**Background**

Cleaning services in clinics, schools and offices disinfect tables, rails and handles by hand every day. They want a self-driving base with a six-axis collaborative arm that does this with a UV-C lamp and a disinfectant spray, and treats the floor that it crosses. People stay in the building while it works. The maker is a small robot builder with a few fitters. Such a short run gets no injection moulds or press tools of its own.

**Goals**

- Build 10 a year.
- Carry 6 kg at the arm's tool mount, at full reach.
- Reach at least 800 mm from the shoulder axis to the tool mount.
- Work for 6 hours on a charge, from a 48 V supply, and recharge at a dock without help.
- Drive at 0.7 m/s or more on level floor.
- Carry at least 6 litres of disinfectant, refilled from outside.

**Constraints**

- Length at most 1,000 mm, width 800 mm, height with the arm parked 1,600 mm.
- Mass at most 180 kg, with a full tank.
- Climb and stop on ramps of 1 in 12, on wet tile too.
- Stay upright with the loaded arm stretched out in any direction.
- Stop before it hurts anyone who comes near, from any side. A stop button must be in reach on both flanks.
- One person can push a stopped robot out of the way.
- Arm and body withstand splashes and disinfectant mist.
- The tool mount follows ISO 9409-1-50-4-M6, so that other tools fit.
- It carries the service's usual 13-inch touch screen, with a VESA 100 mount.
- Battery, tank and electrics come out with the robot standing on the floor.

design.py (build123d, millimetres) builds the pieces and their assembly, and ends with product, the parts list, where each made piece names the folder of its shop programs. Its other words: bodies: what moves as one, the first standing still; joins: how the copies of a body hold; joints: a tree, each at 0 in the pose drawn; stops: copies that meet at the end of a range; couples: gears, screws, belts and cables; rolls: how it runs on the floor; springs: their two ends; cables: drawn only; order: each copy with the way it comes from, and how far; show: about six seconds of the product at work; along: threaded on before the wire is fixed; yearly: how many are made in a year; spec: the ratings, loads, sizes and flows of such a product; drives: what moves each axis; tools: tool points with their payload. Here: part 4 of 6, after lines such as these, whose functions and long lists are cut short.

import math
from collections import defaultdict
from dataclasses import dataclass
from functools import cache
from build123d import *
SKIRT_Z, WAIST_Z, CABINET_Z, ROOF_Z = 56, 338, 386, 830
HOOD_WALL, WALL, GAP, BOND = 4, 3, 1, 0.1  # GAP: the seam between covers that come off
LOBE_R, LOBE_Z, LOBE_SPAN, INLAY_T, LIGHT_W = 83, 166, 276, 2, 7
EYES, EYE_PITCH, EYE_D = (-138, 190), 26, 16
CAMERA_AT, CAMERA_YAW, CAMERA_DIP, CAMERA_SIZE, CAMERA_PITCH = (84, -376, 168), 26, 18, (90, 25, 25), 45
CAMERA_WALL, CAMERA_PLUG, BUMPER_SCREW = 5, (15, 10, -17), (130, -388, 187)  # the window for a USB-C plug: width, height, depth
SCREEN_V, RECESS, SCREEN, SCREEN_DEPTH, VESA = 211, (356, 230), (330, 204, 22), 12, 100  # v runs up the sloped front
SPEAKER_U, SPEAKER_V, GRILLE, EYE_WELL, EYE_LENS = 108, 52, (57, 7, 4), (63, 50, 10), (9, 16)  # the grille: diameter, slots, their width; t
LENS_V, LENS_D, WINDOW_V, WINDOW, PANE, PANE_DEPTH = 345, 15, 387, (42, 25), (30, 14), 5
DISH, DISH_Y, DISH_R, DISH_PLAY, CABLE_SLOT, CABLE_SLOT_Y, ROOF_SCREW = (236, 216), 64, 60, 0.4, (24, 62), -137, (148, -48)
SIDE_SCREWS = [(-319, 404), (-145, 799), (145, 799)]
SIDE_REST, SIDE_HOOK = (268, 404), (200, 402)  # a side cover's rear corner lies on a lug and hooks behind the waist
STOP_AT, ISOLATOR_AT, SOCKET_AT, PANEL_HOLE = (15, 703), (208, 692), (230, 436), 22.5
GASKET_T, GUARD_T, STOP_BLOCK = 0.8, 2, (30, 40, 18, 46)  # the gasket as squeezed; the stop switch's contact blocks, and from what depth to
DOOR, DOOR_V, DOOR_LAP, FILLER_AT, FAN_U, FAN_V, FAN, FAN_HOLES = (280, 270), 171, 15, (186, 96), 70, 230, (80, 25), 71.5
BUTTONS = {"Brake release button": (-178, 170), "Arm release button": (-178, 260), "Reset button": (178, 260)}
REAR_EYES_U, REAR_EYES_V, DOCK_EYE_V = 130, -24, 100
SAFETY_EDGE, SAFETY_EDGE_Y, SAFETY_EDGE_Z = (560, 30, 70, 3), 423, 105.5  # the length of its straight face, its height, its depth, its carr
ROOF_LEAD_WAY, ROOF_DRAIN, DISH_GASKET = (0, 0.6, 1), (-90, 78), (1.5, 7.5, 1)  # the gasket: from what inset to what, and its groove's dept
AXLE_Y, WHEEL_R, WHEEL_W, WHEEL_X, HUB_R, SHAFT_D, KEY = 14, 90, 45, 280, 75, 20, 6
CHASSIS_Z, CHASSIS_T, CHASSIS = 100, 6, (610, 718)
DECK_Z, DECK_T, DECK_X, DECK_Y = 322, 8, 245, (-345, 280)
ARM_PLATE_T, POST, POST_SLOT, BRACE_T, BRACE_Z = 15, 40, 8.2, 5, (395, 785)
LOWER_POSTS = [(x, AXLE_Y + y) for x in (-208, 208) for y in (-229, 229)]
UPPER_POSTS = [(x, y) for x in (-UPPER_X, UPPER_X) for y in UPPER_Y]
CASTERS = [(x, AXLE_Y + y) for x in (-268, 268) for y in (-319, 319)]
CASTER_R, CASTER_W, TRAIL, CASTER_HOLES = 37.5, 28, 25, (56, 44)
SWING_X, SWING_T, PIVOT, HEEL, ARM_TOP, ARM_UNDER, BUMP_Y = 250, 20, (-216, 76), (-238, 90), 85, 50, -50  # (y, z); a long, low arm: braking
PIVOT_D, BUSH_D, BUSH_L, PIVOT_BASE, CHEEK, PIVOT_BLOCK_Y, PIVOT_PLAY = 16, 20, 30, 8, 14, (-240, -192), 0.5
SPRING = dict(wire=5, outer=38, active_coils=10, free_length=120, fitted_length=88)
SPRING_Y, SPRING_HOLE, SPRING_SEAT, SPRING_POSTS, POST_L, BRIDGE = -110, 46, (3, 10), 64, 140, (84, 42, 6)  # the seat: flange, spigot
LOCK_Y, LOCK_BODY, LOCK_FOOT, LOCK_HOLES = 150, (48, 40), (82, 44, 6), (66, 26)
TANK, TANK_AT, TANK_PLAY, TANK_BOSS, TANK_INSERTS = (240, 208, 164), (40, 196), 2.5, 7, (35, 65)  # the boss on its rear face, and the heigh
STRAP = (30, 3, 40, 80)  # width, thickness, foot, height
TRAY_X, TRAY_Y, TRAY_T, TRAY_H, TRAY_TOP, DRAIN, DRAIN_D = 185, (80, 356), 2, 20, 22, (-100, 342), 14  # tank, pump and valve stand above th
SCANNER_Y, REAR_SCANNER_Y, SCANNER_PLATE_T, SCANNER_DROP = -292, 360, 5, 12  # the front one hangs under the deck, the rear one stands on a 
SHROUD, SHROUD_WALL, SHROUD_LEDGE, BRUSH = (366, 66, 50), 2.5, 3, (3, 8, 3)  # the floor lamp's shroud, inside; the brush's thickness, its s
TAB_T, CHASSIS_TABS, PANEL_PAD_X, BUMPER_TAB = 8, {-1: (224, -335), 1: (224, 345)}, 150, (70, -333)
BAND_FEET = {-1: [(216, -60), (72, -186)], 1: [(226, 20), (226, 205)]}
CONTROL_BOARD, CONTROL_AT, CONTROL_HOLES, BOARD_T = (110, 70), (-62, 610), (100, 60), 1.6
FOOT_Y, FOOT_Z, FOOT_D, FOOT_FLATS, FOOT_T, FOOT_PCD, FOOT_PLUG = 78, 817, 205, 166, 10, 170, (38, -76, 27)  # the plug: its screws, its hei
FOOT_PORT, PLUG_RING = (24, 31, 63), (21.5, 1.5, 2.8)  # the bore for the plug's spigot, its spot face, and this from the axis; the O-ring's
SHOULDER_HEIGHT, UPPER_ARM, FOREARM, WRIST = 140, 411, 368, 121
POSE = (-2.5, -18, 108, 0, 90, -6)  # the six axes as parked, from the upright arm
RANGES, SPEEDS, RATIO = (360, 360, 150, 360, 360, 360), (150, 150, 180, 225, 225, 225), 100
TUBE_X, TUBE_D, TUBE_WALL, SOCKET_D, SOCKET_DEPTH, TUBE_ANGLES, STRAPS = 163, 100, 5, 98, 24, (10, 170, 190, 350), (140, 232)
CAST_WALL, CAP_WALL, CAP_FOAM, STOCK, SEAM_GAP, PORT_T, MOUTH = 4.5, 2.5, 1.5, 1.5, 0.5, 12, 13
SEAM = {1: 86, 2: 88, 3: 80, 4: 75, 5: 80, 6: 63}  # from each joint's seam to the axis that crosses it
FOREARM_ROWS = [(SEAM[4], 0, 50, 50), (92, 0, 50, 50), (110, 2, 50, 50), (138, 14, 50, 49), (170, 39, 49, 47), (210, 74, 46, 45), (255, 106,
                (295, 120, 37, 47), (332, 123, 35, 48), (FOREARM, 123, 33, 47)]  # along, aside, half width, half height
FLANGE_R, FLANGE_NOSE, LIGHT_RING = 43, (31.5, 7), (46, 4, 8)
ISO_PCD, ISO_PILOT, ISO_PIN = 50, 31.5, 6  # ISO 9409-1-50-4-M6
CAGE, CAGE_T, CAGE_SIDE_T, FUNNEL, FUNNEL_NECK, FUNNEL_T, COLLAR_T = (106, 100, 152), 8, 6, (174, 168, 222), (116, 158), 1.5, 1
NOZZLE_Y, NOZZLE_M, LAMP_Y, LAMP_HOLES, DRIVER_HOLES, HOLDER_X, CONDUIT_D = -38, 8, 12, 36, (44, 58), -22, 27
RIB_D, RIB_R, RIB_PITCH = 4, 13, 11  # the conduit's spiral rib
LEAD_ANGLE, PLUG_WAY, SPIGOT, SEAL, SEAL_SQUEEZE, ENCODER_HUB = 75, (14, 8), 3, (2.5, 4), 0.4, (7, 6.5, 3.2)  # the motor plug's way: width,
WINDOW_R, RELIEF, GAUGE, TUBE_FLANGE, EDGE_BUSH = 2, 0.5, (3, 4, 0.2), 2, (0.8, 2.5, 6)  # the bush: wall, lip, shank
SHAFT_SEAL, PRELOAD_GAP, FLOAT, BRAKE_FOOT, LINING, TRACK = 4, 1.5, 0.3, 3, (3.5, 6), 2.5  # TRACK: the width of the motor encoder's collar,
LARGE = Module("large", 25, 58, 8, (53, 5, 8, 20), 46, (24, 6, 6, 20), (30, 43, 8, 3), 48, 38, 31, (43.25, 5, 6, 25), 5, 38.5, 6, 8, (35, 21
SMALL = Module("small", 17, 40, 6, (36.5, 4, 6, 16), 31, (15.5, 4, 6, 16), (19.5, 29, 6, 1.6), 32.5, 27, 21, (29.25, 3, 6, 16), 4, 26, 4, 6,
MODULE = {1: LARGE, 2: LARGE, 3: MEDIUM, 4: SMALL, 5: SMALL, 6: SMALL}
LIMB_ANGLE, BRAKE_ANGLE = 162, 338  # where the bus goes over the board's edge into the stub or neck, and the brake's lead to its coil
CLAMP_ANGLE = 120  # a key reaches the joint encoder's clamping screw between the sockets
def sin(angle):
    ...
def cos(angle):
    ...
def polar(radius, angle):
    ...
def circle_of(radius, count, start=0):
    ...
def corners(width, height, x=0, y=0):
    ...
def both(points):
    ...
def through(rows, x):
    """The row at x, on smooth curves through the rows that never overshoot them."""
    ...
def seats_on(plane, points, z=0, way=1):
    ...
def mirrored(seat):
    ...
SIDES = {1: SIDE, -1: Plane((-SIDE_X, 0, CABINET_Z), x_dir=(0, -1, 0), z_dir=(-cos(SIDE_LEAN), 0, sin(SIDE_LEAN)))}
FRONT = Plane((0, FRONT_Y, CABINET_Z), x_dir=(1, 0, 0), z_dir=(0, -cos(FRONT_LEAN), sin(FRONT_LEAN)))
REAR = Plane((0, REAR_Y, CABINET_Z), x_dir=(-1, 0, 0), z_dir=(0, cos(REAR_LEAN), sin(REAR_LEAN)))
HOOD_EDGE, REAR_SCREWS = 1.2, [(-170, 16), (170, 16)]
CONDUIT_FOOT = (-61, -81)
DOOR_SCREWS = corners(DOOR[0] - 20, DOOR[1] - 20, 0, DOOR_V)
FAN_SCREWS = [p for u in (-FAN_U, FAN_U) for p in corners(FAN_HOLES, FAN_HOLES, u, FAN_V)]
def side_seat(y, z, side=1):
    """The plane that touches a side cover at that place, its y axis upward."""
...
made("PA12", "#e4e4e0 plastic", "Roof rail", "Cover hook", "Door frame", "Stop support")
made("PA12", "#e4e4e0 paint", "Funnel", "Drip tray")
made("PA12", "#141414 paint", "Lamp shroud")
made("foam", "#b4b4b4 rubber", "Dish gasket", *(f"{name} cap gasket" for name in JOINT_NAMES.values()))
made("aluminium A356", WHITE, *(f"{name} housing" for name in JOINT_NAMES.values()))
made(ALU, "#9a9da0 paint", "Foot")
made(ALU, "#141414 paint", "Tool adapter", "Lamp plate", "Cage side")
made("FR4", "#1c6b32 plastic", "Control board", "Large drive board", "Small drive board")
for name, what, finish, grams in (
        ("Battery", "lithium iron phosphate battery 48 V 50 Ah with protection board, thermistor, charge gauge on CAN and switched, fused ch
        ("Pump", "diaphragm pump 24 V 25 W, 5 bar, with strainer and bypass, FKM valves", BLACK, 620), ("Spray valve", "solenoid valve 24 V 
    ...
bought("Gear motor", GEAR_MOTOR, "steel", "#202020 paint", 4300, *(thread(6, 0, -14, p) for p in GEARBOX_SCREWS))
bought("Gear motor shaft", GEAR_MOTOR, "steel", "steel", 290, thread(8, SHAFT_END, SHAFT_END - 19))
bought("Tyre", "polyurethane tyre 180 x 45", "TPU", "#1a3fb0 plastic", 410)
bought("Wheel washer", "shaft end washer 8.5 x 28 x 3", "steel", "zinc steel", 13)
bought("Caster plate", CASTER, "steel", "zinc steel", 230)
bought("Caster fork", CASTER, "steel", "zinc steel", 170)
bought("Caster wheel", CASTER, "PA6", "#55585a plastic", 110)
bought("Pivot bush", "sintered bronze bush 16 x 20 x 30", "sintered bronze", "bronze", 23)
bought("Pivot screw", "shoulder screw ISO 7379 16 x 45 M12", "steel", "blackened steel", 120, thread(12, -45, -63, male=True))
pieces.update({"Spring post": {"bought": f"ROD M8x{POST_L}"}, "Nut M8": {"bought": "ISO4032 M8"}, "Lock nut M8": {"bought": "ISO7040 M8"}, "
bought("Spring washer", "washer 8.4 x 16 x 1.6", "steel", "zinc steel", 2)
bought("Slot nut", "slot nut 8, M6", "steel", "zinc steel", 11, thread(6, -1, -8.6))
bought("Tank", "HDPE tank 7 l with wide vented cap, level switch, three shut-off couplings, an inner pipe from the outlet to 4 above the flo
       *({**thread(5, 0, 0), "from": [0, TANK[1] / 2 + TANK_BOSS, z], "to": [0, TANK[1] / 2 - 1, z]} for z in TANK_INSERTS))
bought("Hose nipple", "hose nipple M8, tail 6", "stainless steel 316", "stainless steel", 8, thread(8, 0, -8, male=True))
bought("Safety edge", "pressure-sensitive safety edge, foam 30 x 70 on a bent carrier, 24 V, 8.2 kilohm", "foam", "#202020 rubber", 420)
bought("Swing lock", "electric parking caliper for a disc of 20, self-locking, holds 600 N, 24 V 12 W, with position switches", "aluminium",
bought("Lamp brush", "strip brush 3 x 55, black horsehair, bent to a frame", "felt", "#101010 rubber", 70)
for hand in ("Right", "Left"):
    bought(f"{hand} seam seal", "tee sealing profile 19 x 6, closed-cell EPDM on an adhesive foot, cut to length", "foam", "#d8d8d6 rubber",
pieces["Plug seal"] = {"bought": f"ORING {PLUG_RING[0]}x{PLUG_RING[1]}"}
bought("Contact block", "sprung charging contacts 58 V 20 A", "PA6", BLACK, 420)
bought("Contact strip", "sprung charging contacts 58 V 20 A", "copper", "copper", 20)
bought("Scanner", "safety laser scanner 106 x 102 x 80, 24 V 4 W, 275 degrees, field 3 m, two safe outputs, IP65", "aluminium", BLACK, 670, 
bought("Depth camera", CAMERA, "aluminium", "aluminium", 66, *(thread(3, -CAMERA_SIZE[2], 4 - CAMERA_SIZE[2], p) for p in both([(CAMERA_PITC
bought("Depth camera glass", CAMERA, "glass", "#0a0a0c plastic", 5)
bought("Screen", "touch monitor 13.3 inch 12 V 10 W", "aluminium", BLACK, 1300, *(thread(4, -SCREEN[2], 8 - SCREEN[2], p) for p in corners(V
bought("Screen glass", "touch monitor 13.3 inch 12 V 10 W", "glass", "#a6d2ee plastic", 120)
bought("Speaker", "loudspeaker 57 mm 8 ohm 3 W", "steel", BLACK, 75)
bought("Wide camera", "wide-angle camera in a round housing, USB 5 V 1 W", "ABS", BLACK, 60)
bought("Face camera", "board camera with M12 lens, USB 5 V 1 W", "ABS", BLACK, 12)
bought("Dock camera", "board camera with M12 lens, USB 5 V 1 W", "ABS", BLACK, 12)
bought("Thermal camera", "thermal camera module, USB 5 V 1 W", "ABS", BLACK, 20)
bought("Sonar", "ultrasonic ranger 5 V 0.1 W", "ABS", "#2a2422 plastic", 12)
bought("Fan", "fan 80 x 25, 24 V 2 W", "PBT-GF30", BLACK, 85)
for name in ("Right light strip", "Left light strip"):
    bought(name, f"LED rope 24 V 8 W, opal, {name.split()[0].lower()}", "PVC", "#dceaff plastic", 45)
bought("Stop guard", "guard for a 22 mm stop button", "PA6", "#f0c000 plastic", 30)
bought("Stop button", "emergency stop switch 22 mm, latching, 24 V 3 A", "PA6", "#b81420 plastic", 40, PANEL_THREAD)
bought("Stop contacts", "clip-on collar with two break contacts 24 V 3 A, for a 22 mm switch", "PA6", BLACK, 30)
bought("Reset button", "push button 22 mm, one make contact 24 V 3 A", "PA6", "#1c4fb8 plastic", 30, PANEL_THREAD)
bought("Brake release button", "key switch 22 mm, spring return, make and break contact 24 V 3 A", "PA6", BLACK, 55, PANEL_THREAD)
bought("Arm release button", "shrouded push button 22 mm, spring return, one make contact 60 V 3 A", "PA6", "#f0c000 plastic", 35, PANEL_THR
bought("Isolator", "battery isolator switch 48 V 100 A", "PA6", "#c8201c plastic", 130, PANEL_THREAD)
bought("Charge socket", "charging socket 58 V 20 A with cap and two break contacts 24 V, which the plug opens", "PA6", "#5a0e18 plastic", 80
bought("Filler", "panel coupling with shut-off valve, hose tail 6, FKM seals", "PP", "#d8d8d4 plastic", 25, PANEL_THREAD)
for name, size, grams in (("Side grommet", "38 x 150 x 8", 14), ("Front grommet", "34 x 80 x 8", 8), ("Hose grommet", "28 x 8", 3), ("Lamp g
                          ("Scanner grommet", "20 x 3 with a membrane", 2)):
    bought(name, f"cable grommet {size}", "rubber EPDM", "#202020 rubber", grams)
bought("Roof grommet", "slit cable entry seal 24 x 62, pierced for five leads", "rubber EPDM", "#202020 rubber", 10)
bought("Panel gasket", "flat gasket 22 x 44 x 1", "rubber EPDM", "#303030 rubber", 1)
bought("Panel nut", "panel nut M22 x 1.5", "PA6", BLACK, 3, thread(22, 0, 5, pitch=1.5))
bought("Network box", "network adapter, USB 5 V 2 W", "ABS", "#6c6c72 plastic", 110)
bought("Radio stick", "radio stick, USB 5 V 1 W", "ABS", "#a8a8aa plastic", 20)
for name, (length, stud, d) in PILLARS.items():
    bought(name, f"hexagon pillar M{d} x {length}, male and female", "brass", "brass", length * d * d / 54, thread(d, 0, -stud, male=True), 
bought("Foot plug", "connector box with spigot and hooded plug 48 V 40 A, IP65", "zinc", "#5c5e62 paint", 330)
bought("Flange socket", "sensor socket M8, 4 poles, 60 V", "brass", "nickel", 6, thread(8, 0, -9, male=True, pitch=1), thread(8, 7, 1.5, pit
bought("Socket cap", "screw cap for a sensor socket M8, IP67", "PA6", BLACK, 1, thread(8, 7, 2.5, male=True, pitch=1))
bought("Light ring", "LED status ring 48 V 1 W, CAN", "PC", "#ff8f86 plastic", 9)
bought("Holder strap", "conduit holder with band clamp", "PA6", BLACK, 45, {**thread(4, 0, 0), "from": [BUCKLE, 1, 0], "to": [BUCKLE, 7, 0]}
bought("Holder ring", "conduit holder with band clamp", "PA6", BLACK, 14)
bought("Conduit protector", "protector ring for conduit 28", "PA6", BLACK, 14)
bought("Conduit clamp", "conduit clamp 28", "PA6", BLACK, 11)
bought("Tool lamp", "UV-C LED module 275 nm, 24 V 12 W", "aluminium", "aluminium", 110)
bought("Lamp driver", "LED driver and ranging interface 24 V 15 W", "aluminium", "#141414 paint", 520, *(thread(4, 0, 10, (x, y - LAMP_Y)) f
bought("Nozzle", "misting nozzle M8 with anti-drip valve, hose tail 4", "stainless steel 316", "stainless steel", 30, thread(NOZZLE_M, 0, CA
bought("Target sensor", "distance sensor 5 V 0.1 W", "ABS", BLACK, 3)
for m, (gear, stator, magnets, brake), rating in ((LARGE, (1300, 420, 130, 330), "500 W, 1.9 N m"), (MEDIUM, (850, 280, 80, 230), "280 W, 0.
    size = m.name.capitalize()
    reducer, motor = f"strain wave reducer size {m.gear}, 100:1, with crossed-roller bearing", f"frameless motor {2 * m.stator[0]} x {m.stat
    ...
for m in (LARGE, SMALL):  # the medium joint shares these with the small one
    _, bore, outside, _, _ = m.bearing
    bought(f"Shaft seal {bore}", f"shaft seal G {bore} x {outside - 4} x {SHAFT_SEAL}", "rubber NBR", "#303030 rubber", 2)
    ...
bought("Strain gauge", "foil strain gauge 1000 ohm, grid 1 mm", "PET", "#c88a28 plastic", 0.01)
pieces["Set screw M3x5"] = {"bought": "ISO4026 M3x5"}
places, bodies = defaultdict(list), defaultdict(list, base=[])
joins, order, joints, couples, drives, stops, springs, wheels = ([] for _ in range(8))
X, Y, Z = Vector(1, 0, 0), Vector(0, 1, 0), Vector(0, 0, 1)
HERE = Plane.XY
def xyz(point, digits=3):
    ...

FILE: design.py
def put(name, at, body="base"):
    places[name].append(at.location if isinstance(at, Plane) else at)
    bodies[body].append(f"{name}-{len(places[name])}")
    return bodies[body][-1]


def step(steps, copies, way=Z, travel=0):
    steps.append({"put": copies, **({"from": xyz(way, 6), "travel": travel} if travel else {})})


def fit(steps, name, at, way=Z, travel=0, body="base", join=None):
    """Places one copy in a step of its own. join: what holds it, and how."""
    copy = put(name, at, body)
    step(steps, [copy], way, travel)
    joins.extend([[copy, *join]] if join else [])
    return copy


def fit_group(steps, name, group, way, travel):
    order.append({"group": name, "steps": group})
    step(steps, ["@" + name], way, travel)


def fit_along(steps, name, seats, travel, body="base"):
    """Copies that go in along their own axes; those that come the same way share a step."""
    ways = defaultdict(list)
    for seat in seats:
        ways[tuple(xyz(seat.z_dir, 6))].append(put(name, seat, body))
    for way, copies in ways.items():
        step(steps, copies, way, travel)
    return [copy for copies in ways.values() for copy in copies]


def screws(steps, kind, d, length, seats, body="base"):
    name = f"{kind} {'M' if STANDARDS.get(kind, '').endswith('M') else ''}{d}x{length}"
    if kind in STANDARDS:
        pieces[name] = {"bought": f"{STANDARDS[kind]}{d}x{length}"}
    else:
        bought(name, f"thread-forming countersunk screw for plastics {d} x {length}", "steel", "blackened steel" if d == 3 else "zinc steel", d * d * length / 160,
               thread(d, round(-0.62 * d, 2), -length, male=True, pitch=-0.45 * d))
    return fit_along(steps, name, seats, length + 2, body)


def dowel(steps, d, length, seat, way, into, body="base"):
    pieces[f"Dowel {d}x{length}"] = {"bought": f"ISO2338 {d}x{length}"}
    return fit(steps, f"Dowel {d}x{length}", seat, way, length + 2, body, (into, "press"))


def hinge(name, on, moves, at, axis, **more):
    joints.append({"name": name, "type": "hinge", "on": on, "moves": moves, "at": xyz(at), "axis": xyz(axis, 6), **more})


def sided(seats, side):
    return [seat if side > 0 else mirrored(seat) for seat in seats]


def fit_unit(name):
    plane, d = unit_plane(name), UNITS[name][6]
    fit(order, name, plane, plane.z_dir, 30)
    screws(order, "Button screw", d, d + 4 + TRAY_TOP * (UNITS[name][0] == "tray"), seats_on(plane, unit_ears(name), EAR_T))


def swing_range():
    """Down until the heel meets the pivot block, up until the arm's back meets the chassis: 20 mm each way, where the foot of a ramp of 1 in 12 asks 13."""
    def turn(y, z, level):
        return math.degrees(math.asin(level / math.hypot(y, z)) - math.atan(z / y))

    return (-round(turn(PIVOT[0] - HEEL[0], HEEL[1] - PIVOT[1], PIVOT_DROP - PIVOT_BASE), 2), -round(turn(BUMP_Y - PIVOT[0], PIVOT_DROP, ARM_TOP - PIVOT[1]), 2))


def fit_casters():
    for k, (x, y) in enumerate(CASTERS, 1):
        swivel, fork, wheel = Pos(x, y) * Rot(0, 0, 180 if x > 0 else 0), f"caster fork {k}", f"caster wheel {k}"
        axle = Plane(swivel * Plane((0, -TRAIL, CASTER_R), z_dir=X).location)
        copies = [put("Caster plate", Pos(x, y)), put("Caster fork", swivel, fork), put("Caster wheel", axle, wheel)]
        step(order, copies, -Z, 30)
        screws(order, "Button screw", 6, 10, seats_on(HERE, corners(*CASTER_HOLES, x, y), CHASSIS_Z - 4, -1))
        hinge(f"caster swivel {k}", "base", fork, (x, y, 86), Z)
        hinge(wheel, fork, wheel, axle.origin, X)
        wheels.append([wheel, copies[2]])


def fit_drive(side, hand):
    x, out, arm, wheel, group = side * PIVOT_X, X * side, f"{hand} swing", f"{hand} wheel", []
    flat, axle = Plane.YZ.offset(x - SWING_T / 2), Plane((side * SWING_X, AXLE_Y, WHEEL_R), x_dir=Y * side, z_dir=out)
    foot = Plane((x, PIVOT[0] * (1 + side), CHASSIS_Z), x_dir=out, z_dir=-Z)
    clevis = fit(order, "Pivot block", foot, -Z, 20)
    screws(order, "Cap screw", 6, 16, seats_on(foot, PIVOT_SCREWS, -CHASSIS_T, -1))
    lever = fit(group, "Swing arm", flat, body=arm)
    fit(group, "Pivot bush", flat.location * Pos(*PIVOT, (SWING_T - BUSH_L) / 2), X, BUSH_L, arm, (lever, "press"))
    motor = [put("Gear motor", axle, arm), put("Gear motor shaft", axle, wheel)]
    step(group, motor, -out, 70)
    screws(group, "Cap screw", 6, 30, seats_on(axle, GEARBOX_SCREWS, SWING_T), arm)
    rim = axle.offset(WHEEL_X - SWING_X)
    hub = fit(group, "Wheel hub", rim, out, 40, wheel)
    tyre = fit(group, "Tyre", rim, out, WHEEL_W + 2, wheel, (hub, "glue"))
    fit(group, "Wheel washer", rim.offset(HUB_WEB[1]), out, 15, wheel)
    screws(group, "Button screw", 8, 16, [rim.offset(HUB_WEB[1] + 3)], wheel)
    seat = Plane((x, SPRING_Y, ARM_TOP))
    fit(group, "Spring seat", seat, Z, 15, arm)
    screws(group, "Button screw", 5, 20, [seat.offset(SPRING_SEAT[1])], arm)
    order.extend([{"group": f"{hand} drive", "steps": group}, {"put": [f"@{hand} drive"], "path": [[0, 0, -33], [side * 260, 0, 0]]}])
    fit(order, "Pivot screw", Plane((x + side * PIVOT_HALF, *PIVOT), z_dir=out), out, 66)
    lower, upper = (seat.offset(SPRING_SEAT[0] + rise) for rise in (0, SPRING["fitted_length"]))
    bridge, top = upper.offset(SPRING_SEAT[0]), []
    fit_along(order, "Spring post", seats_on(seat, POST_HOLES, CHASSIS_Z - 9 + POST_L - ARM_TOP), 20)
    fit_along(order, "Nut M8", seats_on(seat, POST_HOLES, CHASSIS_Z - ARM_TOP, -1), 12)
    springs.append({"copy": fit(order, "Drive spring", lower, Z, 30), "from": [arm, xyz(lower.origin)], "to": ["base", xyz(upper.origin)]})
    fit(top, "Spring bridge", bridge)
    fit_along(top, "Spring seat", seats_on(bridge, [(0, 0)], 0, -1), 15)
    screws(top, "Button screw", 5, 16, seats_on(bridge, [(0, 0)], -SPRING_SEAT[1], -1))
    fit_group(order, f"{hand} bridge", top, Z, 60)
    fit_along(order, "Spring washer", seats_on(bridge, POST_HOLES, BRIDGE[2]), 50)
    fit_along(order, "Lock nut M8", seats_on(bridge, POST_HOLES, BRIDGE[2] + 1.6), 50)
    fit(order, "Swing lock", Pos(x, 0), Y, 50)
    screws(order, "Button screw", 6, 12, seats_on(Plane((x, 0, FLOOR)), LOCK_SCREWS, LOCK_FOOT[2]))
    low, high = swing_range()
    # Below its drawn place the wheel only goes where the floor dips
    hinge(arm, "base", arm, (x, *PIVOT), X, range=[low, high])
    hinge(wheel, arm, wheel, rim.origin, X)
    stops.extend([{"joint": arm, "at": low, "between": [lever, clevis]}, {"joint": arm, "at": high, "between": [lever, "Chassis plate-1"]}])
    drives.append({"joint": wheel, "by": motor, "rated": 20, "peak": 60, "speed": 510, "brake": True})
    wheels.append([wheel, tyre])


def fit_floor_lamp():
    plane = unit_plane("Floor lamp")
    fit(order, "Floor lamp", plane, -Z, 30)
    shroud = fit(order, "Lamp shroud", plane, -Z, 35)
    screws(order, "Button screw", 4, 12, seats_on(plane, unit_ears("Floor lamp"), EAR_T + SHROUD_LEDGE))
    fit(order, "Lamp brush", plane, -Z, 15, join=(shroud, "glue"))


def scanner_on(name, seat):
    """A scanner and its plate, screwed together on the bench."""
    group = []
    fit(group, name, seat)
    fit(group, "Scanner", seat.offset(SCANNER_PLATE_T), Z, 20)
    screws(group, "Countersunk screw", 4, 12, seats_on(seat, SCANNER_SCREWS, 0, -1))
    return group


def fit_chassis():
    fit(order, "Chassis plate", Pos(0, 0, CHASSIS_Z))
    fit_along(order, "Lamp grommet", seats_on(HERE, BELLY_HOLES, FLOOR), 15)
    fit_casters()
    fit_drive(1, "right")
    fit_drive(-1, "left")
    strips = [put("Contact strip", Plane((x, 425, CONTACT_Z), x_dir=X, z_dir=Y)) for x in (-29, 29)]
    step(order, [put("Contact block", HERE), *strips], -Z, 20)
    screws(order, "Button screw", 4, 10, seats_on(HERE, CONTACT_SCREWS, CHASSIS_Z - 6, -1))
    fit(order, "Drip tray", Pos(0, 0, FLOOR), Z, 45)
    screws(order, "Button screw", 4, 30, seats_on(MOUNTS["tray"], TRAY_EARS))
    fit_floor_lamp()
    for name in ("Battery", "Charge diodes", "Pump", "Spray valve"):
        fit_unit(name)
    fit_along(order, "Lower post", seats_on(HERE, LOWER_POSTS, FLOOR), 20)
    screws(order, "Cap screw", 8, 25, seats_on(HERE, LOWER_POSTS, CHASSIS_Z, -1))

def fit_frame():
    deck = []
    fit(deck, "Deck", Pos(0, 0, DECK_Z))
    for name, spots in (*((name, way[1]) for name, way in DECK_WAYS.items()), ("Hose grommet", [HOSE_HOLE])):
        fit_along(deck, name, seats_on(HERE, spots, DECK_TOP), 15)
    fit_along(deck, "Upper post", seats_on(HERE, UPPER_POSTS, DECK_TOP), 20)
    screws(deck, "Cap screw", 8, 25, seats_on(HERE, UPPER_POSTS, DECK_Z, -1))
    fit_along(deck, "Scanner pillar", seats_on(SCANNER_SEAT, SCANNER_HANGERS, SCANNER_PLATE_T + SCANNER_DROP, -1), 10)
    fit_group(order, "deck", deck, Z, 40)
    screws(order, "Countersunk screw", 8, 25, seats_on(HERE, LOWER_POSTS, DECK_TOP))
    fit_group(order, "rear scanner", scanner_on("Scanner shelf", SHELF_SEAT), Z, 20)
    screws(order, "Countersunk screw", 4, 12, seats_on(SHELF_SEAT, SHELF_SCREWS, SCANNER_PLATE_T))
    for end, name in ((-1, "Front waist"), (1, "Rear waist")):
        fit(order, name, HERE, Z, 520)
        screws(order, "Button screw", 4, 20, seats_on(HERE, both(BAND_FEET[end]), WAIST_Z + WALL))
    for u in (-REAR_EYES_U, REAR_EYES_U):
        fit(order, "Sonar", REAR.location * Pos(u, REAR_EYES_V, -WALL - BOND / 2), -REAR.z_dir, 20, join=("Rear waist-1", "glue"))
    fit_along(order, "Scanner grommet", seats_on(REAR, [(0, REAR_EYES_V)], -WALL, -1), 15)
    for name in ("Arm controller", "Inertial sensor", "Tilt switch", "Auxiliary fuse"):
        fit_unit(name)
    for side, name in ((-1, "Left brace"), (1, "Right brace")):
        face = MOUNTS[side]
        for seat in seats_on(face, BRACE_SCREWS, -BRACE_T):
            fit(order, "Slot nut", seat, Z, round(PLATE_Z - seat.origin.Z + 15))
        fit(order, name, face.offset(-BRACE_T), face.z_dir, 20)
        screws(order, "Button screw", 6, 12, seats_on(face, BRACE_SCREWS))
        support = Plane(face.location * Pos(side * (STOP_AT[0] - BRACE_Y), 0))
        fit(order, "Stop support", support, face.z_dir, 20)
        screws(order, "Button screw", 4, 12, seats_on(support, PROP_SCREWS, PROP_FOOT))
        for unit in (unit for unit, row in UNITS.items() if row[0] == side):
            fit_unit(unit)
    fit_along(order, "Short pillar", seats_on(MOUNTS[1], CONTROL_SCREWS), 6)
    fit(order, "Control board", MOUNTS[1].location * Pos(*CONTROL_AT, 10), X, 20)
    screws(order, "Button screw", 3, 6, seats_on(MOUNTS[1], CONTROL_SCREWS, 10 + BOARD_T))
    plate = fit(order, "Arm plate", Pos(0, 0, PLATE_Z), Z, 20)
    screws(order, "Countersunk screw", 8, 35, seats_on(HERE, UPPER_POSTS, FOOT_Z))
    for x, y in FOOT_PINS:
        dowel(order, 6, 20, Pos(x, FOOT_Y + y, FOOT_Z - 12), Z, plate)
    fit_along(order, "Hose nipple", seats_on(HERE, [ROOF_DRAIN], PLATE_Z, -1), 12)


DECK_CLAMP = Plane((*CONDUIT_FOOT, ROOF_Z), x_dir=(-0.8, 0.6, 0), z_dir=Z) * Rot(0, 0, 180)


def fit_hood():
    group, inward = [], -FRONT.z_dir
    hood = fit(group, "Hood", HERE)
    dish = fit(group, "Roof dish", HERE, -Z, 30, join=(hood, "glue"))
    fit(group, "Dish gasket", Pos(0, 0, FOOT_Z + DISH_GASKET[2] - CAP_FOAM), -Z, 10, join=(dish, "glue"))
    for side, hand in ((1, "Right"), (-1, "Left")):
        fit(group, f"{hand} seam seal", HERE, SIDES[side].z_dir, 20, join=(hood, "glue"))
    for turn in (0, 180):
        fit(group, "Roof rail", Rot(0, 0, turn), -Z, 30, join=(hood, "glue"))
    bezel = fit(group, "Screen bezel", FRONT, inward, 30, join=(hood, "glue"))
    step(group, [put(name, FRONT.location * Pos(0, SCREEN_V, z - SCREEN_DEPTH)) for name, z in (("Screen", 0), ("Screen glass", -1))], inward, 40)
    fit(group, "Screen bracket", FRONT.offset(SCREEN_BACK - 2), inward, 20)
    screws(group, "Button screw", 4, 8, seats_on(FRONT, corners(VESA, VESA, 0, SCREEN_V), SCREEN_BACK - 2, -1))
    screws(group, "Tapping screw", 3.5, 13, seats_on(FRONT, BRACKET_HOLES, SCREEN_BACK - 2, -1))
    for seat in seats_on(FRONT, both([(SPEAKER_U, SPEAKER_V)]), SPEAKER_SEAT):
        fit(group, "Speaker", seat, inward, 20)
    screws(group, "Tapping screw", 3.5, 9.5, seats_on(FRONT, SPEAKER_EARS, SPEAKER_SEAT - 2, -1))
    frame = fit(group, "Window frame", WINDOW_SEAT, inward, 15, join=(hood, "glue"))
    for name, v, z, holder in (("Wide camera", SPEAKER_V, SPEAKER_SEAT, bezel), ("Face camera", LENS_V, -HOOD_WALL, hood), ("Thermal camera", WINDOW_V, FRAME_BACK, frame)):
        fit(group, name, FRONT.location * Pos(0, v, z - BOND / 2), inward, 25, join=(holder, "glue"))
    fit(group, "Door frame", REAR.offset(-HOOD_WALL - BOND / 2), -REAR.z_dir, 20, join=(hood, "glue"))
    fit(group, "Roof grommet", HERE, -Z, 15, join=(hood, "glue"))
    fit_group(order, "hood", group, Z, 460)
    for name, at in {"Filler": FILLER_AT, **BUTTONS}.items():
        fit_fitting(order, name, seats_on(REAR, [at])[0], HOOD_WALL)
    fit(order, "Conduit clamp", DECK_CLAMP, Z, 10)
    screws(order, "Button screw", 4, 30, [Plane(DECK_CLAMP).offset(3)])
    screws(order, "Countersunk screw", 4, 25, seats_on(HERE, both([ROOF_SCREW]), ROOF_Z))
    screws(order, "Tapping screw", 4.2, 16, seats_on(REAR, REAR_SCREWS))


# The links of the arm, the frames of the housings, and the faces that the joints turn.
LINK = {1: Pos(0, FOOT_Y, FOOT_Z + SHOULDER_HEIGHT) * Rot(0, 0, POSE[0])}
LINK[2] = LINK[1] * Rot(POSE[1], 0, 0)
LINK[3] = LINK[2] * Pos(0, 0, UPPER_ARM) * Rot(POSE[2], 0, 0)
LINK[4] = LINK[3] * Rot(0, 0, POSE[3])
LINK[5] = LINK[4] * Pos(0, 0, FOREARM) * Rot(POSE[4], 0, 0)
LINK[6] = LINK[5] * Rot(0, 0, POSE[5])
HOUSING_BODY, OUTPUT_BODY = dict(zip(MODULE, (1, 2, 2, 3, 4, 5))), dict(zip(MODULE, (0, 1, 3, 4, 5, 6)))
BODY = ("base", "shoulder", "upper arm", "elbow", "forearm", "wrist", "flange")
JOINT = {joint: Plane(LINK[HOUSING_BODY[joint]] * Plane(origin, x_dir=x_dir, z_dir=z_dir).location) for joint, origin, x_dir, z_dir in (
    (1, (0, 0, -SEAM[1]), X, Z), (2, (-SEAM[2], 0, 0), -Z, -X), (3, (-SEAM[3], 0, UPPER_ARM), Z, -X),
    (4, (0, 0, SEAM[4]), X, -Z), (5, (-SEAM[5], 0, FOREARM), Z, -X), (6, (0, 0, SEAM[6]), X, -Z))}
OUTPUT = {1: Plane((0, FOOT_Y, FOOT_Z + FOOT_H)), 6: Plane(LINK[6] * Pos(0, 0, SEAM[6]) * Rot(180, 0, 0)),
          **{joint: Plane(JOINT[housing].location * port_plane(housing).location) for joint, housing in ((2, 1), (3, 4), (4, 5), (5, 6))}}
TOOL = OUTPUT[6].offset(-FLANGE_H)
HOLDERS = [Plane(LINK[2] * Pos(-TUBE_X, 0, along) * Rot(0, 0, turn)) for along, turn in zip(STRAPS, (-68, -2))]
HOLDER_RINGS = [Plane(holder.location * Pos(HOLDER_REACH, 0, -HOLDER_DROP) * Rot(-tilt, 0, 0)) for holder, tilt in zip(HOLDERS, (12, 70))]
PROTECTOR = Plane((-140, 72, 1280), z_dir=(-0.3, -0.45, -0.84))


def build_cartridge(joint):
    """Motor, reducer, torque sensor and brake, put together on the bench.
    The hub's dowels are pressed in over an anvil in the empty cup, and the tube and the rim's dowel into the bare sensor, so neither the crossed rollers nor the gauges bear the press."""
    m, at, out, up = MODULE[joint], JOINT[joint], OUTPUT[joint], JOINT[joint].z_dir
    size, case, driven, rotor = m.name.capitalize(), BODY[HOUSING_BODY[joint]], BODY[OUTPUT_BODY[joint]], f"rotor {joint}"
    steps, spindle, reducer, bridge, tail = [], [], [], [], []

    def bearing(steps, name, z, bodies, way):
        rings = [put(f"{name} {race} ring", at.offset(z), body) for race, body in zip(("outer", "inner"), bodies)]
        step(steps, rings, way, 50)
        return rings

    shaft = fit(spindle, f"{size} rotor shaft", at, body=rotor)
    magnets = fit(spindle, f"{size} magnet ring", at, -up, 65, rotor, (shaft, "glue"))
    carrier = fit(steps, f"{size} motor carrier", at, body=case)
    stator = fit(steps, f"{size} stator", at, -up, 50, case, (carrier, "glue"))
    fit_group(steps, rotor, spindle, -up, 90)
    rear = bearing(steps, f"{size} bearing", m.rear, (case, rotor), up)
    front = bearing(steps, f"{size} bearing", m.back + 2, (case, rotor), -up)
    shield = fit(steps, f"{size} bearing shield", at, -up, 30, case, (carrier, "glue"))
    fit(steps, f"Shaft seal {m.bearing[1]}", at.offset(m.back + 1.8 - SHAFT_SEAL), -up, 20, case, (shield, "press"))
    gear = [put(f"{size} circular spline", at, case), put(f"{size} flexspline", out, driven), put(f"{size} wave generator", at, rotor)]
    step(reducer, gear[:2])
    for x, y in hub_pins(m):
        length = 14 if m is SMALL else 16
        dowel(reducer, m.hub[1], length, out.location * Pos(x, y, m.flange_t + 8 - length), -up, gear[1], driven)
    step(steps, gear[2:], -up, 30)
    fit_group(steps, f"reducer {joint}", reducer, -up, 30)
    joins.extend([[front[0], shield, "glue"], *([copy, shaft, "press"] for copy in (front[1], rear[1], gear[2]))])
    dowel(steps, m.pin, 14 if m is SMALL else 16, at.location * Pos(m.bolts[0], 0, m.back - 6), up, gear[0], case)
    sensor = fit(bridge, f"{size} torque sensor", out, body=driven)
    tube = fit(bridge, f"{size} cable tube", out, -up, tube_end(m) + 10, driven, (sensor, "press"))
    pin = 14 if m is LARGE else 12
    dowel(bridge, m.rim[1] - 1, pin, out.location * Pos(m.rim[0], 0, m.flange_t - RELIEF - pin), -up, sensor, driven)
    for seat in gauge_seats(m):
        fit(bridge, "Strain gauge", out.location * seat.offset(BOND / 2).location, -up, 12, driven, (sensor, "glue"))
    fit_group(steps, f"sensor {joint}", bridge, -up, tube_end(m) + 10)
    screws(steps, "Cap screw", m.hub[1], m.hub[3], seats_on(out, hub_holes(m), -SPIGOT, -1), driven)
    fit(steps, f"Edge bush {2 * m.tube - 2:g}", seats_on(out, [(0, 0)], -SPIGOT - TUBE_FLANGE, -1)[0], -up, 10, driven, (tube, "press"))
    fit(steps, f"{size} gap seal", out, -up, 20, driven, (sensor, "glue"))
    fit(steps, f"Wave spring {m.bearing[2]}", at.offset(m.end - PRELOAD_GAP), up, 50, case)
    step(steps, [put(f"{size} brake", at.offset(m.end), case), put(f"{size} brake disc", at.offset(m.end), rotor)], up, 50)
    hub = fit(tail, f"{size} tail hub", at, body=rotor)
    centring = bearing(tail, f"Tail bearing {m.tail[0]}", m.tail_z, (rotor, driven), up)
    fit(tail, f"{size} motor encoder", at.offset(m.board_z - 2 * TRACK), up, 10, rotor, (hub, "glue"))
    joins.extend([[centring[0], hub, "glue"], [centring[1], tube, "press"]])
    fit_group(steps, f"tail {joint}", tail, up, 40)
    fit(steps, "Set screw M3x5", at.location * set_screw_seat(m).offset(5).location, at.x_dir, 12, rotor)
    fit_along(steps, "Board pillar" if m is SMALL else "Long pillar", seats_on(at, circle_of(m.pillar, 3), m.end + BRAKE_FOOT), 12, case)

    axis = Plane(LINK[joint]).x_dir if joint in (2, 3, 5) else Plane(LINK[joint]).z_dir
    limit, now = RANGES[joint - 1], POSE[joint - 1]
    # The range is the arm's own; on this base the controller also keeps it off the cabinet and from winding up the conduit
    hinge(f"J{joint}", BODY[joint - 1], BODY[joint], at.origin, axis, range=[-limit - now, limit - now])
    hinge(rotor, case, rotor, at.offset(m.floor).origin, axis)
    couples.append({"follows": rotor, "drive": f"J{joint}", "ratio": RATIO if HOUSING_BODY[joint] == joint else -RATIO, "between": [gear[2], gear[1]], "unit": True})
    drives.append({"joint": f"J{joint}", "by": [stator, magnets], "rated": m.rated, "peak": m.peak, "speed": SPEEDS[joint - 1], "brake": True})
    return steps


def fit_housing(steps, joint, way, travel):
    return fit(steps, f"{JOINT_NAMES[joint]} housing", JOINT[joint], way, travel, BODY[HOUSING_BODY[joint]])


def rim_screws(steps, joint):
    m = MODULE[joint]
    screws(steps, "Cap screw", m.rim[1], m.rim[3], seats_on(OUTPUT[joint], rim_holes(m), m.flange_t - RELIEF), BODY[OUTPUT_BODY[joint]])


def close_joint(joint):
    m, at, up, case = MODULE[joint], JOINT[joint], JOINT[joint].z_dir, BODY[HOUSING_BODY[joint]]
    screws(order, "Cap screw", m.bolts[1], m.bolts[3], seats_on(at, bolt_holes(m), m.seat + m.bulkhead), case)
    fit(order, "Small drive board" if m is SMALL else "Large drive board", at.offset(m.board_z), up, 60, case)
    screws(order, "Button screw", 3, 6, seats_on(at, circle_of(m.pillar, 3), m.board_z + BOARD_T), case)
    hub, size, driven = Plane(at.location * Pos(0, 0, tube_end(m)) * Rot(0, 0, CLAMP_ANGLE)), m.name.capitalize(), BODY[OUTPUT_BODY[joint]]
    tube = f"{size} cable tube-{len(places[f'{size} cable tube'])}"
    fit(order, f"{size} joint encoder", hub, up, 50, driven, (tube, "clamp"))
    screws(order, "Cap screw", 3, 8, [Plane(hub.from_local_coords((3, m.tube + ENCODER_HUB[2], -3)), z_dir=hub.x_dir)], driven)
    fit(order, f"Edge bush {2 * m.tube - 2:g}", hub, up, 10, driven, (tube, "press"))
    fit(order, f"{JOINT_NAMES[joint]} cap gasket", at.location * cap_plane(joint).offset((GAP - CAP_FOAM) / 2).location, up, 80, case)
    fit(order, f"{JOINT_NAMES[joint]} cap", at, up, 80, case)
    screws(order, "Cover screw", 3, 16, [Plane(at.location * seat.location) for seat, _ in cap_seats(joint)], case)


def fit_upper_arm():
    along, group = Plane(LINK[2]).z_dir, []
    tube = fit(group, "Arm tube", LINK[2] * Pos(-TUBE_X, 0, TUBE_START), body=BODY[2])
    for holder, eye in zip(HOLDERS, HOLDER_RINGS):
        copies = [put("Holder strap", holder, BODY[2]), put("Holder ring", eye, BODY[2])]
        step(group, copies, along, 230)
        joins.append([copies[0], tube, "clamp"])
        screws(group, "Button screw", 4, 14, [Plane(holder.location * Plane((BUCKLE, -7, 0), z_dir=-Y).location)], BODY[2])
    fit_group(order, "arm tube", group, along, 40)
    fit_housing(order, 3, along, 40)
    for joint in (2, 3):
        joins.append([tube, f"{JOINT_NAMES[joint]} housing-1", "glue"])
        screws(order, "Countersunk screw", 4, 12, [Plane(JOINT[joint].location * seat.location) for seat in tube_seats(joint)], BODY[2])


def fit_arm():
    fit(order, "Foot", OUTPUT[1], Z, 30)
    screws(order, "Cap screw", 8, 25, seats_on(OUTPUT[1], FOOT_BOLTS, FOOT_T - FOOT_H))
    group, seal = [], Plane(OUTPUT[1].location * PLUG_SEAT.offset(-PLUG_RING[2]).location)
    fit(group, "Foot plug", OUTPUT[1])
    fit(group, "Plug seal", seal, Y, 10)
    order.extend([{"group": "foot plug", "steps": group}, {"put": ["@foot plug"], "path": [[0, -9.5, 0], [0, 0, 70]]}])
    screws(order, "Button screw", 4, 12, seats_on(OUTPUT[1], PLUG_SCREWS, FOOT_T - FOOT_H + 3))
    for joint in (1, 2):
        up, cartridge = JOINT[joint].z_dir, build_cartridge(joint)
        fit_group(order, f"joint {joint}", cartridge, up, 30)
        rim_screws(order, joint)
        fit_housing(order, joint, up, 160)
        close_joint(joint)
    fit_upper_arm()
    for joint in (3, 4, 5, 6):
        down, cartridge = -JOINT[joint].z_dir, build_cartridge(joint)
        if joint < 6:
            fit_housing(cartridge, joint + 1, down, 30)
        else:
            flange = fit(cartridge, "Tool flange", OUTPUT[6], down, 30, BODY[6])
            fit(cartridge, "Light ring", OUTPUT[6].offset(-sum(LIGHT_RING[1:])), down, FLANGE_H, BODY[6], (flange, "glue"))
            seat = Plane(OUTPUT[6].location * FLANGE_SOCKET.location)
            for name in ("Flange socket", "Socket cap"):
                fit_along(cartridge, name, [seat], 12, BODY[6])
        rim_screws(cartridge, joint)
        fit_group(order, f"joint {joint}", cartridge, down, 145)
        close_joint(joint)


def fit_tool():
    body, down, plate, head = BODY[6], -TOOL.z_dir, TOOL.offset(-CAGE[2]), []
    sides = [Plane(TOOL.location * Plane((side * PLATE_HALF, 0, 0), x_dir=Y * side, z_dir=X * side).location) for side in (-1, 1)]
    adapter = []
    dowel(adapter, ISO_PIN, 14, TOOL.location * Pos(0, ISO_PCD / 2, -CAGE_T), -down, fit(adapter, "Tool adapter", TOOL, body=body), body)
    fit_group(order, "tool adapter", adapter, down, 15)
    screws(order, "Cap screw", 6, 16, seats_on(TOOL, ISO_HOLES, -CAGE_T, -1), body)
    fit(head, "Lamp plate", plate, body=body)
    fit(head, "Lamp driver", plate.location * Pos(0, LAMP_Y, CAGE_T), -down, 20, body)
    screws(head, "Button screw", 4, 16, seats_on(plate, DRIVER_SCREWS, 0, -1), body)
    fit(head, "Tool lamp", plate.location * Pos(0, LAMP_Y), down, 20, body)
    screws(head, "Button screw", 4, 10, seats_on(plate, LAMP_SCREWS, -3, -1), body)
    fit(head, "Nozzle", plate.location * Pos(0, NOZZLE_Y), down, 25, body)
    for side in sides:
        fit(head, "Cage side", side, side.z_dir, 15, body)
        screws(head, "Countersunk screw", 4, 12, seats_on(side, SIDE_SINKS[2:], CAGE_SIDE_T), body)
    funnel = fit(head, "Funnel", TOOL, down, 70, body)
    eye = Plane(TOOL.location * TARGET_SENSOR.location)
    fit(head, "Target sensor", eye, eye.y_dir, 15, body, (funnel, "glue"))
    for side, turn in zip(sides, (180, 0)):
        fit(head, "Collar half", TOOL.location * Rot(0, 0, turn), side.z_dir, 125, body)
        screws(head, "Button screw", 3, 8, seats_on(side, COLLAR_HOLES, NECK[0] / 2 + COLLAR_T - PLATE_HALF), body)
    fit_group(order, "tool head", head, down, 20)
    for side in sides:
        screws(order, "Countersunk screw", 4, 12, seats_on(side, SIDE_SINKS[:2], CAGE_SIDE_T), body)
    seat = Plane(TOOL.location * CLAMP_SEAT.location)
    fit(order, "Conduit clamp", seat, seat.z_dir, 15, body)
    screws(order, "Button screw", 4, 10, [seat.offset(3)], body)


def sonar_seats(side):
    return sided([flank_seat(y, LOBE_Z).offset(-WALL - BOND) for y in EYES], side)


def fit_fitting(steps, name, seat, wall):
    """A button, switch or coupling in a cover's hole, with its gasket and nut."""
    guard = GUARD_T if name == "Stop button" else 0
    fit(steps, "Panel gasket", seat.offset(-0.1), seat.z_dir, 10)
    if guard:
        fit(steps, "Stop guard", seat.offset(GASKET_T), seat.z_dir, 10)
    fitting = fit(steps, name, seat.offset(GASKET_T + guard), seat.z_dir, 50)
    fit(steps, "Panel nut", seat.offset(-wall - 5.03), -seat.z_dir, 45)
    if guard:
        fit(steps, "Stop contacts", seat.offset(GASKET_T + guard), -seat.z_dir, 30, join=(fitting, "clamp"))


def fit_door():
    group, inside = [], REAR.offset(-HOOD_WALL)
    door = fit(group, "Rear door", inside)
    fit(group, "Dock camera", inside.location * Pos(0, DOCK_EYE_V, -BOND / 2), -REAR.z_dir, 20, join=(door, "glue"))
    for seat in seats_on(inside, both([(FAN_U, FAN_V)])):
        fit(group, "Fan", seat, -REAR.z_dir, 20)
    screws(group, "Button screw", 4, 35, seats_on(REAR, FAN_SCREWS))
    fit_along(group, "Lock nut M4", seats_on(inside, FAN_SCREWS, -FAN[1], -1), 10)
    fit_group(order, "door", group, REAR.z_dir, 60)
    screws(order, "Tapping screw", 4.2, 16, seats_on(REAR, DOOR_SCREWS))


def fit_tank():
    """It goes in and out through the hatch."""
    at, group = Plane((*STRAP_AT, FLOOR + TRAY_TOP)), []
    fit(group, "Tank", Pos(*TANK_AT, FLOOR + TRAY_TOP))
    fit(group, "Tank strap", at, Y, 10)
    screws(group, "Button screw", 5, 10, [Plane(at.from_local_coords((0, STRAP[1], z)), z_dir=Y) for z in TANK_INSERTS])
    fit_group(order, "tank", group, Y, 360)
    screws(order, "Button screw", 4, 30, seats_on(at, STRAP_HOLES, STRAP[1]))
    fit(order, "Rear hatch", HERE, Y, 140)
    screws(order, "Cover screw", 4, 16, [*hatch_seats(), *sided(hatch_seats(), -1)])


def fit_covers():
    """Each of these comes off again with the robot on the floor, and without disturbing the frame or the arm."""
    fit_door()
    order.extend([{"group": "front scanner", "steps": scanner_on("Scanner plate", SCANNER_SEAT)}, {"put": ["@front scanner"], "path": [[0, 0, -18], [0, -150, 0]]}])
    screws(order, "Button screw", 4, 12, seats_on(SCANNER_SEAT, SCANNER_HANGERS, 0, -1))
    for end, name in ((-1, "Front panel"), (1, "Rear cover")):
        fit(order, name, HERE, Y * end, 130)
        for side in (-1, 1):  # these screws come in from the side, while the skirts are off
            copies = screws([], "Button screw", 4, 14, sided(seats_on(HERE, [CHASSIS_TABS[end]], FLOOR + TAB_T), side))
            order.append({"put": copies, "path": [[0, 0, 16], [side * 100, 0, 0]]})
    fit_tank()
    for side, hand in ((1, "Right"), (-1, "Left")):
        group, out = [], X * side
        skirt = fit(group, f"{hand} skirt", HERE)
        for name in ("inlay", "light strip"):
            fit(group, f"{hand} {name}", HERE, out, 25, join=(skirt, "glue"))
        for seat in sonar_seats(side):
            fit(group, "Sonar", seat, -out, 20, join=(skirt, "glue"))
        fit_group(order, f"{hand.lower()} skirt", group, out, 130)
        screws(order, "Cover screw", 4, 16, sided(skirt_seats(), side))
    fit(order, "Safety edge", HERE, Y, 60)
    screws(order, "Tapping screw", 4.2, 16, seats_on(EDGE_SEAT, both(EDGE_SCREWS), SAFETY_EDGE[3]))
    group = []
    fit(group, "Bumper", HERE)
    for lens in (camera_plane(-1), camera_plane(1)):
        step(group, [put("Depth camera", lens), put("Depth camera glass", lens)], lens.z_dir, 70)
        screws(group, "Button screw", 3, 8, seats_on(lens, both([(CAMERA_PITCH / 2, 0)]), -CAMERA_SIZE[2] - CAMERA_WALL, -1))
    fit_group(order, "bumper", group, -Y, 110)
    screws(order, "Tapping screw", 4.2, 16, [BUMPER_SEAT, mirrored(BUMPER_SEAT)])
    for side, hand in ((1, "Right"), (-1, "Left")):
        group = []
        cover, hook = fit(group, f"{hand} side cover", SIDES[side]), side_seat(*SIDE_HOOK, side).offset(-WALL - BOND)
        fit(group, "Cover hook", hook, -hook.z_dir, 30, join=(cover, "glue"))
        for name, seat in zip(("Stop button", "Isolator", "Charge socket"), side_holes(side)):
            fit_fitting(group, name, seat, WALL)
        order.append({"group": f"{hand.lower()} side", "steps": group})
        order.append({"put": [f"@{hand.lower()} side"], "turn": {"at": xyz(SIDES[side].origin), "axis": [0, side, 0], "angle": 12}, "path": [[0, 0, 18], [side * 80, 0, 0]]})
        screws(order, "Cover screw", 4, 16, [side_seat(*at, side) for at in SIDE_SCREWS])
    fit(order, "Conduit protector", PROTECTOR, -X, 150, BODY[2])  # two halves that clip round the conduit and move with it
    # These two are kept from sliding by pads of hook-and-loop tape
    fit(order, "Network box", NETWORK_BOX, Z, 30, join=("Hood-1", "rests"))
    fit(order, "Radio stick", RADIO_STICK, Z, 20, join=("Hood-1", "rests"))


NETWORK_BOX, RADIO_STICK = Pos(104, -112, ROOF_Z) * Rot(0, 0, -20), Pos(165, 110, ROOF_Z) * Rot(0, 0, -15)
for stage in (fit_chassis, fit_frame, fit_hood, fit_arm, fit_tool, fit_covers):
    stage()

# ---- Cables and hoses
# 48 V, 63 A, in leads of 10 mm2: battery, main fuse, isolator; from there the two converters, and through the contactor the drive power of the arm controller (40 A, of which 35 go to the arm) and of the wheel driver (2 x 15 A peak).
# 48 V, 3 A, standing: isolator, auxiliary fuse, to the logic of the arm controller and of the six drive boards (1.4 A), and to the arm release button (0.75 A). No stop cuts it, so nothing has to boot again.
# The contacts at the rear and the socket on the side each go through an ideal diode of their own to the battery's charging port, so neither is ever fed by the battery or by the other.
# A plug in that socket opens its two break contacts, and the safety relay then keeps the wheels' torque off, so the robot can't drive away on the charger's lead.
# The battery's gauge tells the computer its charge, current and temperature: by these the robot goes to the dock in time, and knows that the contacts have met.
# 24 V, 8 A: converter 24 V to the safety relay, which feeds both scanners, both swing locks, the wheel driver's logic and the key of the wheel brakes, and to the control board, which switches pump, spray valve, both lamps, light strips and fans.
# 12 V, 10 A: converter 12 V to the computer, whose cable feeds the screen. 5 V: its USB to cameras, radio and inertial sensor; the control board's own 5 V to the sonars.
# Each pair of sonars has a lead of six cores: 5 V, ground, and a trigger and an echo for each of the two, which fire in turn. Four cores run on from the first to the second.
# Both stop buttons, both scanners and the safety edge are wired in two channels to the safety relay. The scanners' fields close all round; whoever works the buttons or the filler stands in the rear one.
# Protective stop (a scanner): pump, valve and both lamps go off at once; arm and wheels ramp down and are watched standing under power. The contactor stays in, no brake falls on a turning rotor, and the job goes on when the field is clear.
# Emergency stop (a stop button or the safety edge): the same ramp; after 0.5 s the relay takes the torque off, lets the brakes fall and drops the contactor, whose mirror contact it reads back. Nothing starts until the reset button is pressed.
# Only a fault or a loss of power closes a brake at speed, and its torque lies under the momentary peak of its reducer (370, 190 and 110 N m).
# Astern the wheel driver safely limits the speed to 0.2 m/s. Behind the rear scanner, the safety edge is a second guard: the base stops in 29 mm at most, and the foam gives 35.
# With the swing locks open the far casters lift at 175 N m or more, with them shut at 355 or more. At a station the relay shuts both, and only with their switches and the tilt switch closed may the arm move (205 N m in a sweep with 6 kg, 320 at the shoulder's rated torque).
# While the base drives they are open, and the arm is held folded in safe stop 2. Without the arm controller's safe output for that pose the relay keeps the wheels stopped.
# Each wheel motor has one hybrid cable from the wheel driver, for phases, encoder and brake. The brake release button is a key that springs back: while it is held, both wheel brakes lift with the torque off,
# so that the robot can be pushed. Its feed is a safe output of the relay, which either stop button cuts.
# While the shrouded arm release button is held, the brakes' line is fed past the contactor, with no drive power: the joint that is pushed lifts its brake, and its board shorts the windings if it sinks faster than 10 degrees a second.
# The target sensor goes through the lamp driver to the control board, which lets the tool's lamp and the spray come on only with a surface in front of the hood.
# The arm's bus (48 V and CAN) runs from the controller to the foot plug and on from board to board through the hollow joints: 35 A in 4 mm2 with XT60 plugs to the elbow,
# behind a 15 A fuse in 1.5 mm2 with XT30 plugs to the wrist, and behind a 2 A fuse to the flange's socket and light ring. The motors' MR30 plugs bear 15 A, and 30 at a peak; the largest motor takes 10.4 and 17.
# Two more strands run beside the CAN pair, on its plugs: the boards' standing supply, and the brakes' line from the controller's safe brake output.
# Each drive board feeds its own motor and brake, and reads its torque sensor and both encoder rings. On the last board a solder jumper is closed, which ends the CAN pair with 120 ohms.
# Through the joints the bus is loose PTFE strands with slack to twist, drawn as one round cable
# Liquid: filler, tank, pump, spray valve, nozzle. In the cabinet the pressure hose lies in a sleeve; this, the tank's overflow and the roof's drain end over the drip tray.
# Plugs, hose clips and cable ties are not drawn
cables, BUS, WRIST_BUS = [], 7, 4.5


def spot(plane, x, y, z, way=None, body="base"):
    """A point of a cable, given in a plane. way: the cable's heading there."""
    return body, plane.from_local_coords((x, y, z)), way and plane.from_local_coords(way) - plane.origin


def back(points):
    return [(body, at, way and -way) for body, at, way in reversed(points)]


def cable(d, finish, *points):
    """Three plain numbers are a point on the base; where no heading is given, the cable runs on smoothly."""
    points = [p if isinstance(p[0], str) else spot(HERE, *p) for p in points]
    chords = [(b[1] - a[1]).normalized() for a, b in zip(points, points[1:])]
    ways = [way or before + after for (_, _, way), before, after in zip(points, [chords[0], *chords], [*chords, chords[-1]])]
    cables.append({"d": d, "finish": f"{finish} rubber" if finish != "clear" else finish, "through": [[body, xyz(at, 1), xyz(way.normalized(), 2)] for (body, at, _), way in zip(points, ways)]})


def half_turn(plane, first, last, z, way, body):
    """A half circle between two places (x, y) at one height; it bulges up (1) or down (-1)."""
    middle, half = (Vector(first) + Vector(last)) / 2 + Z * z, (Vector(first) - Vector(last)) / 2
    bulge = Z * way * half.length
    return [spot(plane, *(middle + half * cos(a) + bulge * sin(a)), tuple(bulge * cos(a) - half * sin(a)), body) for a in range(0, 181, 45)]


def loop(joint, name, to, height):
    """From a socket on top of a drive board up to that height, and over to another place, where it heads down."""
    m, at, case = MODULE[joint], JOINT[joint], BODY[HOUSING_BODY[joint]]
    return [spot(at, *socket(m, name), m.board_z + BOARD_T, (0, 0, 1), case), *half_turn(at, socket(m, name), to, height, 1, case)]


def through_joint(joint, name="tube bus"):
    return [*loop(joint, name, (0, 0), tube_end(MODULE[joint]) + EDGE_BUSH[1]), spot(JOINT[joint], 0, 0, -SPIGOT - TUBE_FLANGE, (0, 0, -1), BODY[OUTPUT_BODY[joint]])]


def round_edge(joint, name, angle, d):
    """From a socket down past the board's edge; the loop is the slack to plug it."""
    m = MODULE[joint]
    edge = polar(m.board + d / 2 + 0.4, angle)
    return [*loop(joint, name, edge, m.board_z + 11), spot(JOINT[joint], *edge, m.board_z, (0, 0, -1), BODY[HOUSING_BODY[joint]])]


def into_limb(joint):
    return round_edge(joint, "limb bus", LIMB_ANGLE, WRIST_BUS if MODULE[joint] is SMALL else BUS)


def wire_arm():
    forearm = [spot(Plane(LINK[4]), -through(FOREARM_ROWS, along)[0] - lift, 0, along, None, BODY[4]) for along, lift in ((110, 0), (170, 0), (255, 0), (312, 12))]
    necks = [spot(port_of(joint), 0, 0, 0, (0, 0, way), BODY[2]) for joint, way in ((2, 1), (3, -1))]
    cable(BUS, "grey", spot(OUTPUT[1], 0, -78, FOOT_PLUG[2] - FOOT_H, (0, 1, 0)), spot(OUTPUT[1], 0, -21, FOOT_PLUG[2] - FOOT_H, (0, 1, 0)), *back(through_joint(1)))
    cable(BUS, "grey", *into_limb(1), *back(through_joint(2)))
    cable(BUS, "grey", *into_limb(2), *necks, *back(into_limb(3)))
    cable(WRIST_BUS, "grey", *through_joint(3, "wrist bus"), *back(into_limb(4)))
    cable(WRIST_BUS, "grey", *through_joint(4), *forearm, *back(into_limb(5)))
    cable(WRIST_BUS, "grey", *through_joint(5), *back(into_limb(6)))
    cable(3, "grey", *through_joint(6, "tube CAN"), spot(OUTPUT[6], FLANGE_R - 9, 0, FLANGE_SOCKET.origin.Z, (1, 0, 0), BODY[6]))
    cable(1.6, "red", spot(OUTPUT[6], -FLANGE_R, 0, RING_LEAD.origin.Z, (1, 0, 0), BODY[6]), spot(OUTPUT[6], -30, 0, RING_LEAD.origin.Z, (1, 0, 0), BODY[6]),
          spot(OUTPUT[6], -8, 10, -26, None, BODY[6]), spot(OUTPUT[6], FLANGE_R - 9, 0, FLANGE_SOCKET.origin.Z - 2, (1, 0, 0), BODY[6]))
    for joint, m in MODULE.items():
        at, out, case, driven, top = JOINT[joint], OUTPUT[joint], BODY[HOUSING_BODY[joint]], BODY[OUTPUT_BODY[joint]], m.end + m.brake[1]
        aside, side = m.tube - 3.2, math.copysign(1, at.y_dir.dot(out.x_dir))
        cable(m.lead_d, "red", *round_edge(joint, "motor", LEAD_ANGLE, m.lead_d), *(spot(at, *polar(m.lead, LEAD_ANGLE), z, (0, 0, -1), case) for z in (m.end, m.floor - 3)))
        cable(1.6, "blue", *round_edge(joint, "brake", BRAKE_ANGLE, 1.6), spot(at, *polar(m.brake[0] - 2, BRAKE_ANGLE), top, (0, 0, -1), case))
        cable(1.6, "yellow", *loop(joint, "torque sensor", (0, aside), tube_end(m) + EDGE_BUSH[1]),
              *half_turn(out, (side * aside, 0), (side * (m.spokes[0] + 3), 0), -SPIGOT - TUBE_FLANGE - 1, -1, driven), spot(out, side * (m.spokes[0] + 3), 0, -SPIGOT, (0, 0, 1), driven))


def port_of(joint):
    return Plane(JOINT[joint].location * port_plane(joint).location)


def conduit_arch():
    """The stretch that rides on the upper arm: through both holders and over the elbow to the protector."""
    spots = [*(eye.origin for eye in HOLDER_RINGS), *map(Vector, ((-72, 266, 1215), (-74, 290, 1345), (-85, 212, 1434), (-104, 132, 1385))), PROTECTOR.origin]
    chords = [(b - a).normalized() for a, b in zip(spots, spots[1:])]
    ways = [*(eye.z_dir for eye in HOLDER_RINGS), *((a + b).normalized() for a, b in zip(chords[1:], chords[2:])), PROTECTOR.z_dir]
    return Edge.make_spline(spots, ways, scale=False)


def conduit_run():
    """From the clamp on the roof along the upper arm, and round to the clamp on the tool."""
    roof, tool, arch = Plane(DECK_CLAMP), Plane(TOOL.location * CLAMP_SEAT.location), conduit_arch()
    return [spot(roof, 20, *CLAMP_RING, (-1, 0, 0)), spot(roof, -10, *CLAMP_RING, (-1, 0, 0)), spot(HERE, -142, -22, 935, None, BODY[1]),
            *((BODY[2], arch @ (k / 18), arch % (k / 18)) for k in range(19)),
            spot(HERE, -222, -115, 1196, None, BODY[4]), spot(tool, 50, *CLAMP_RING, (-1, 0, 0), BODY[6]), spot(tool, -20, *CLAMP_RING, (-1, 0, 0), BODY[6])]


def conduit_rib():
    """The spiral rib, a point at each quarter turn. The two stretches that flex are drawn without it"""
    arch, out, points = conduit_arch(), X, []
    count = 4 * round(arch.length / RIB_PITCH)
    for k in range(count + 1):
        along = arch % (k / count)
        out = along.cross(out).normalized()
        points.append((BODY[2], arch @ (k / count) + out * RIB_R, along.cross(out) * 2 * math.pi * RIB_R + along * RIB_PITCH))
    return points
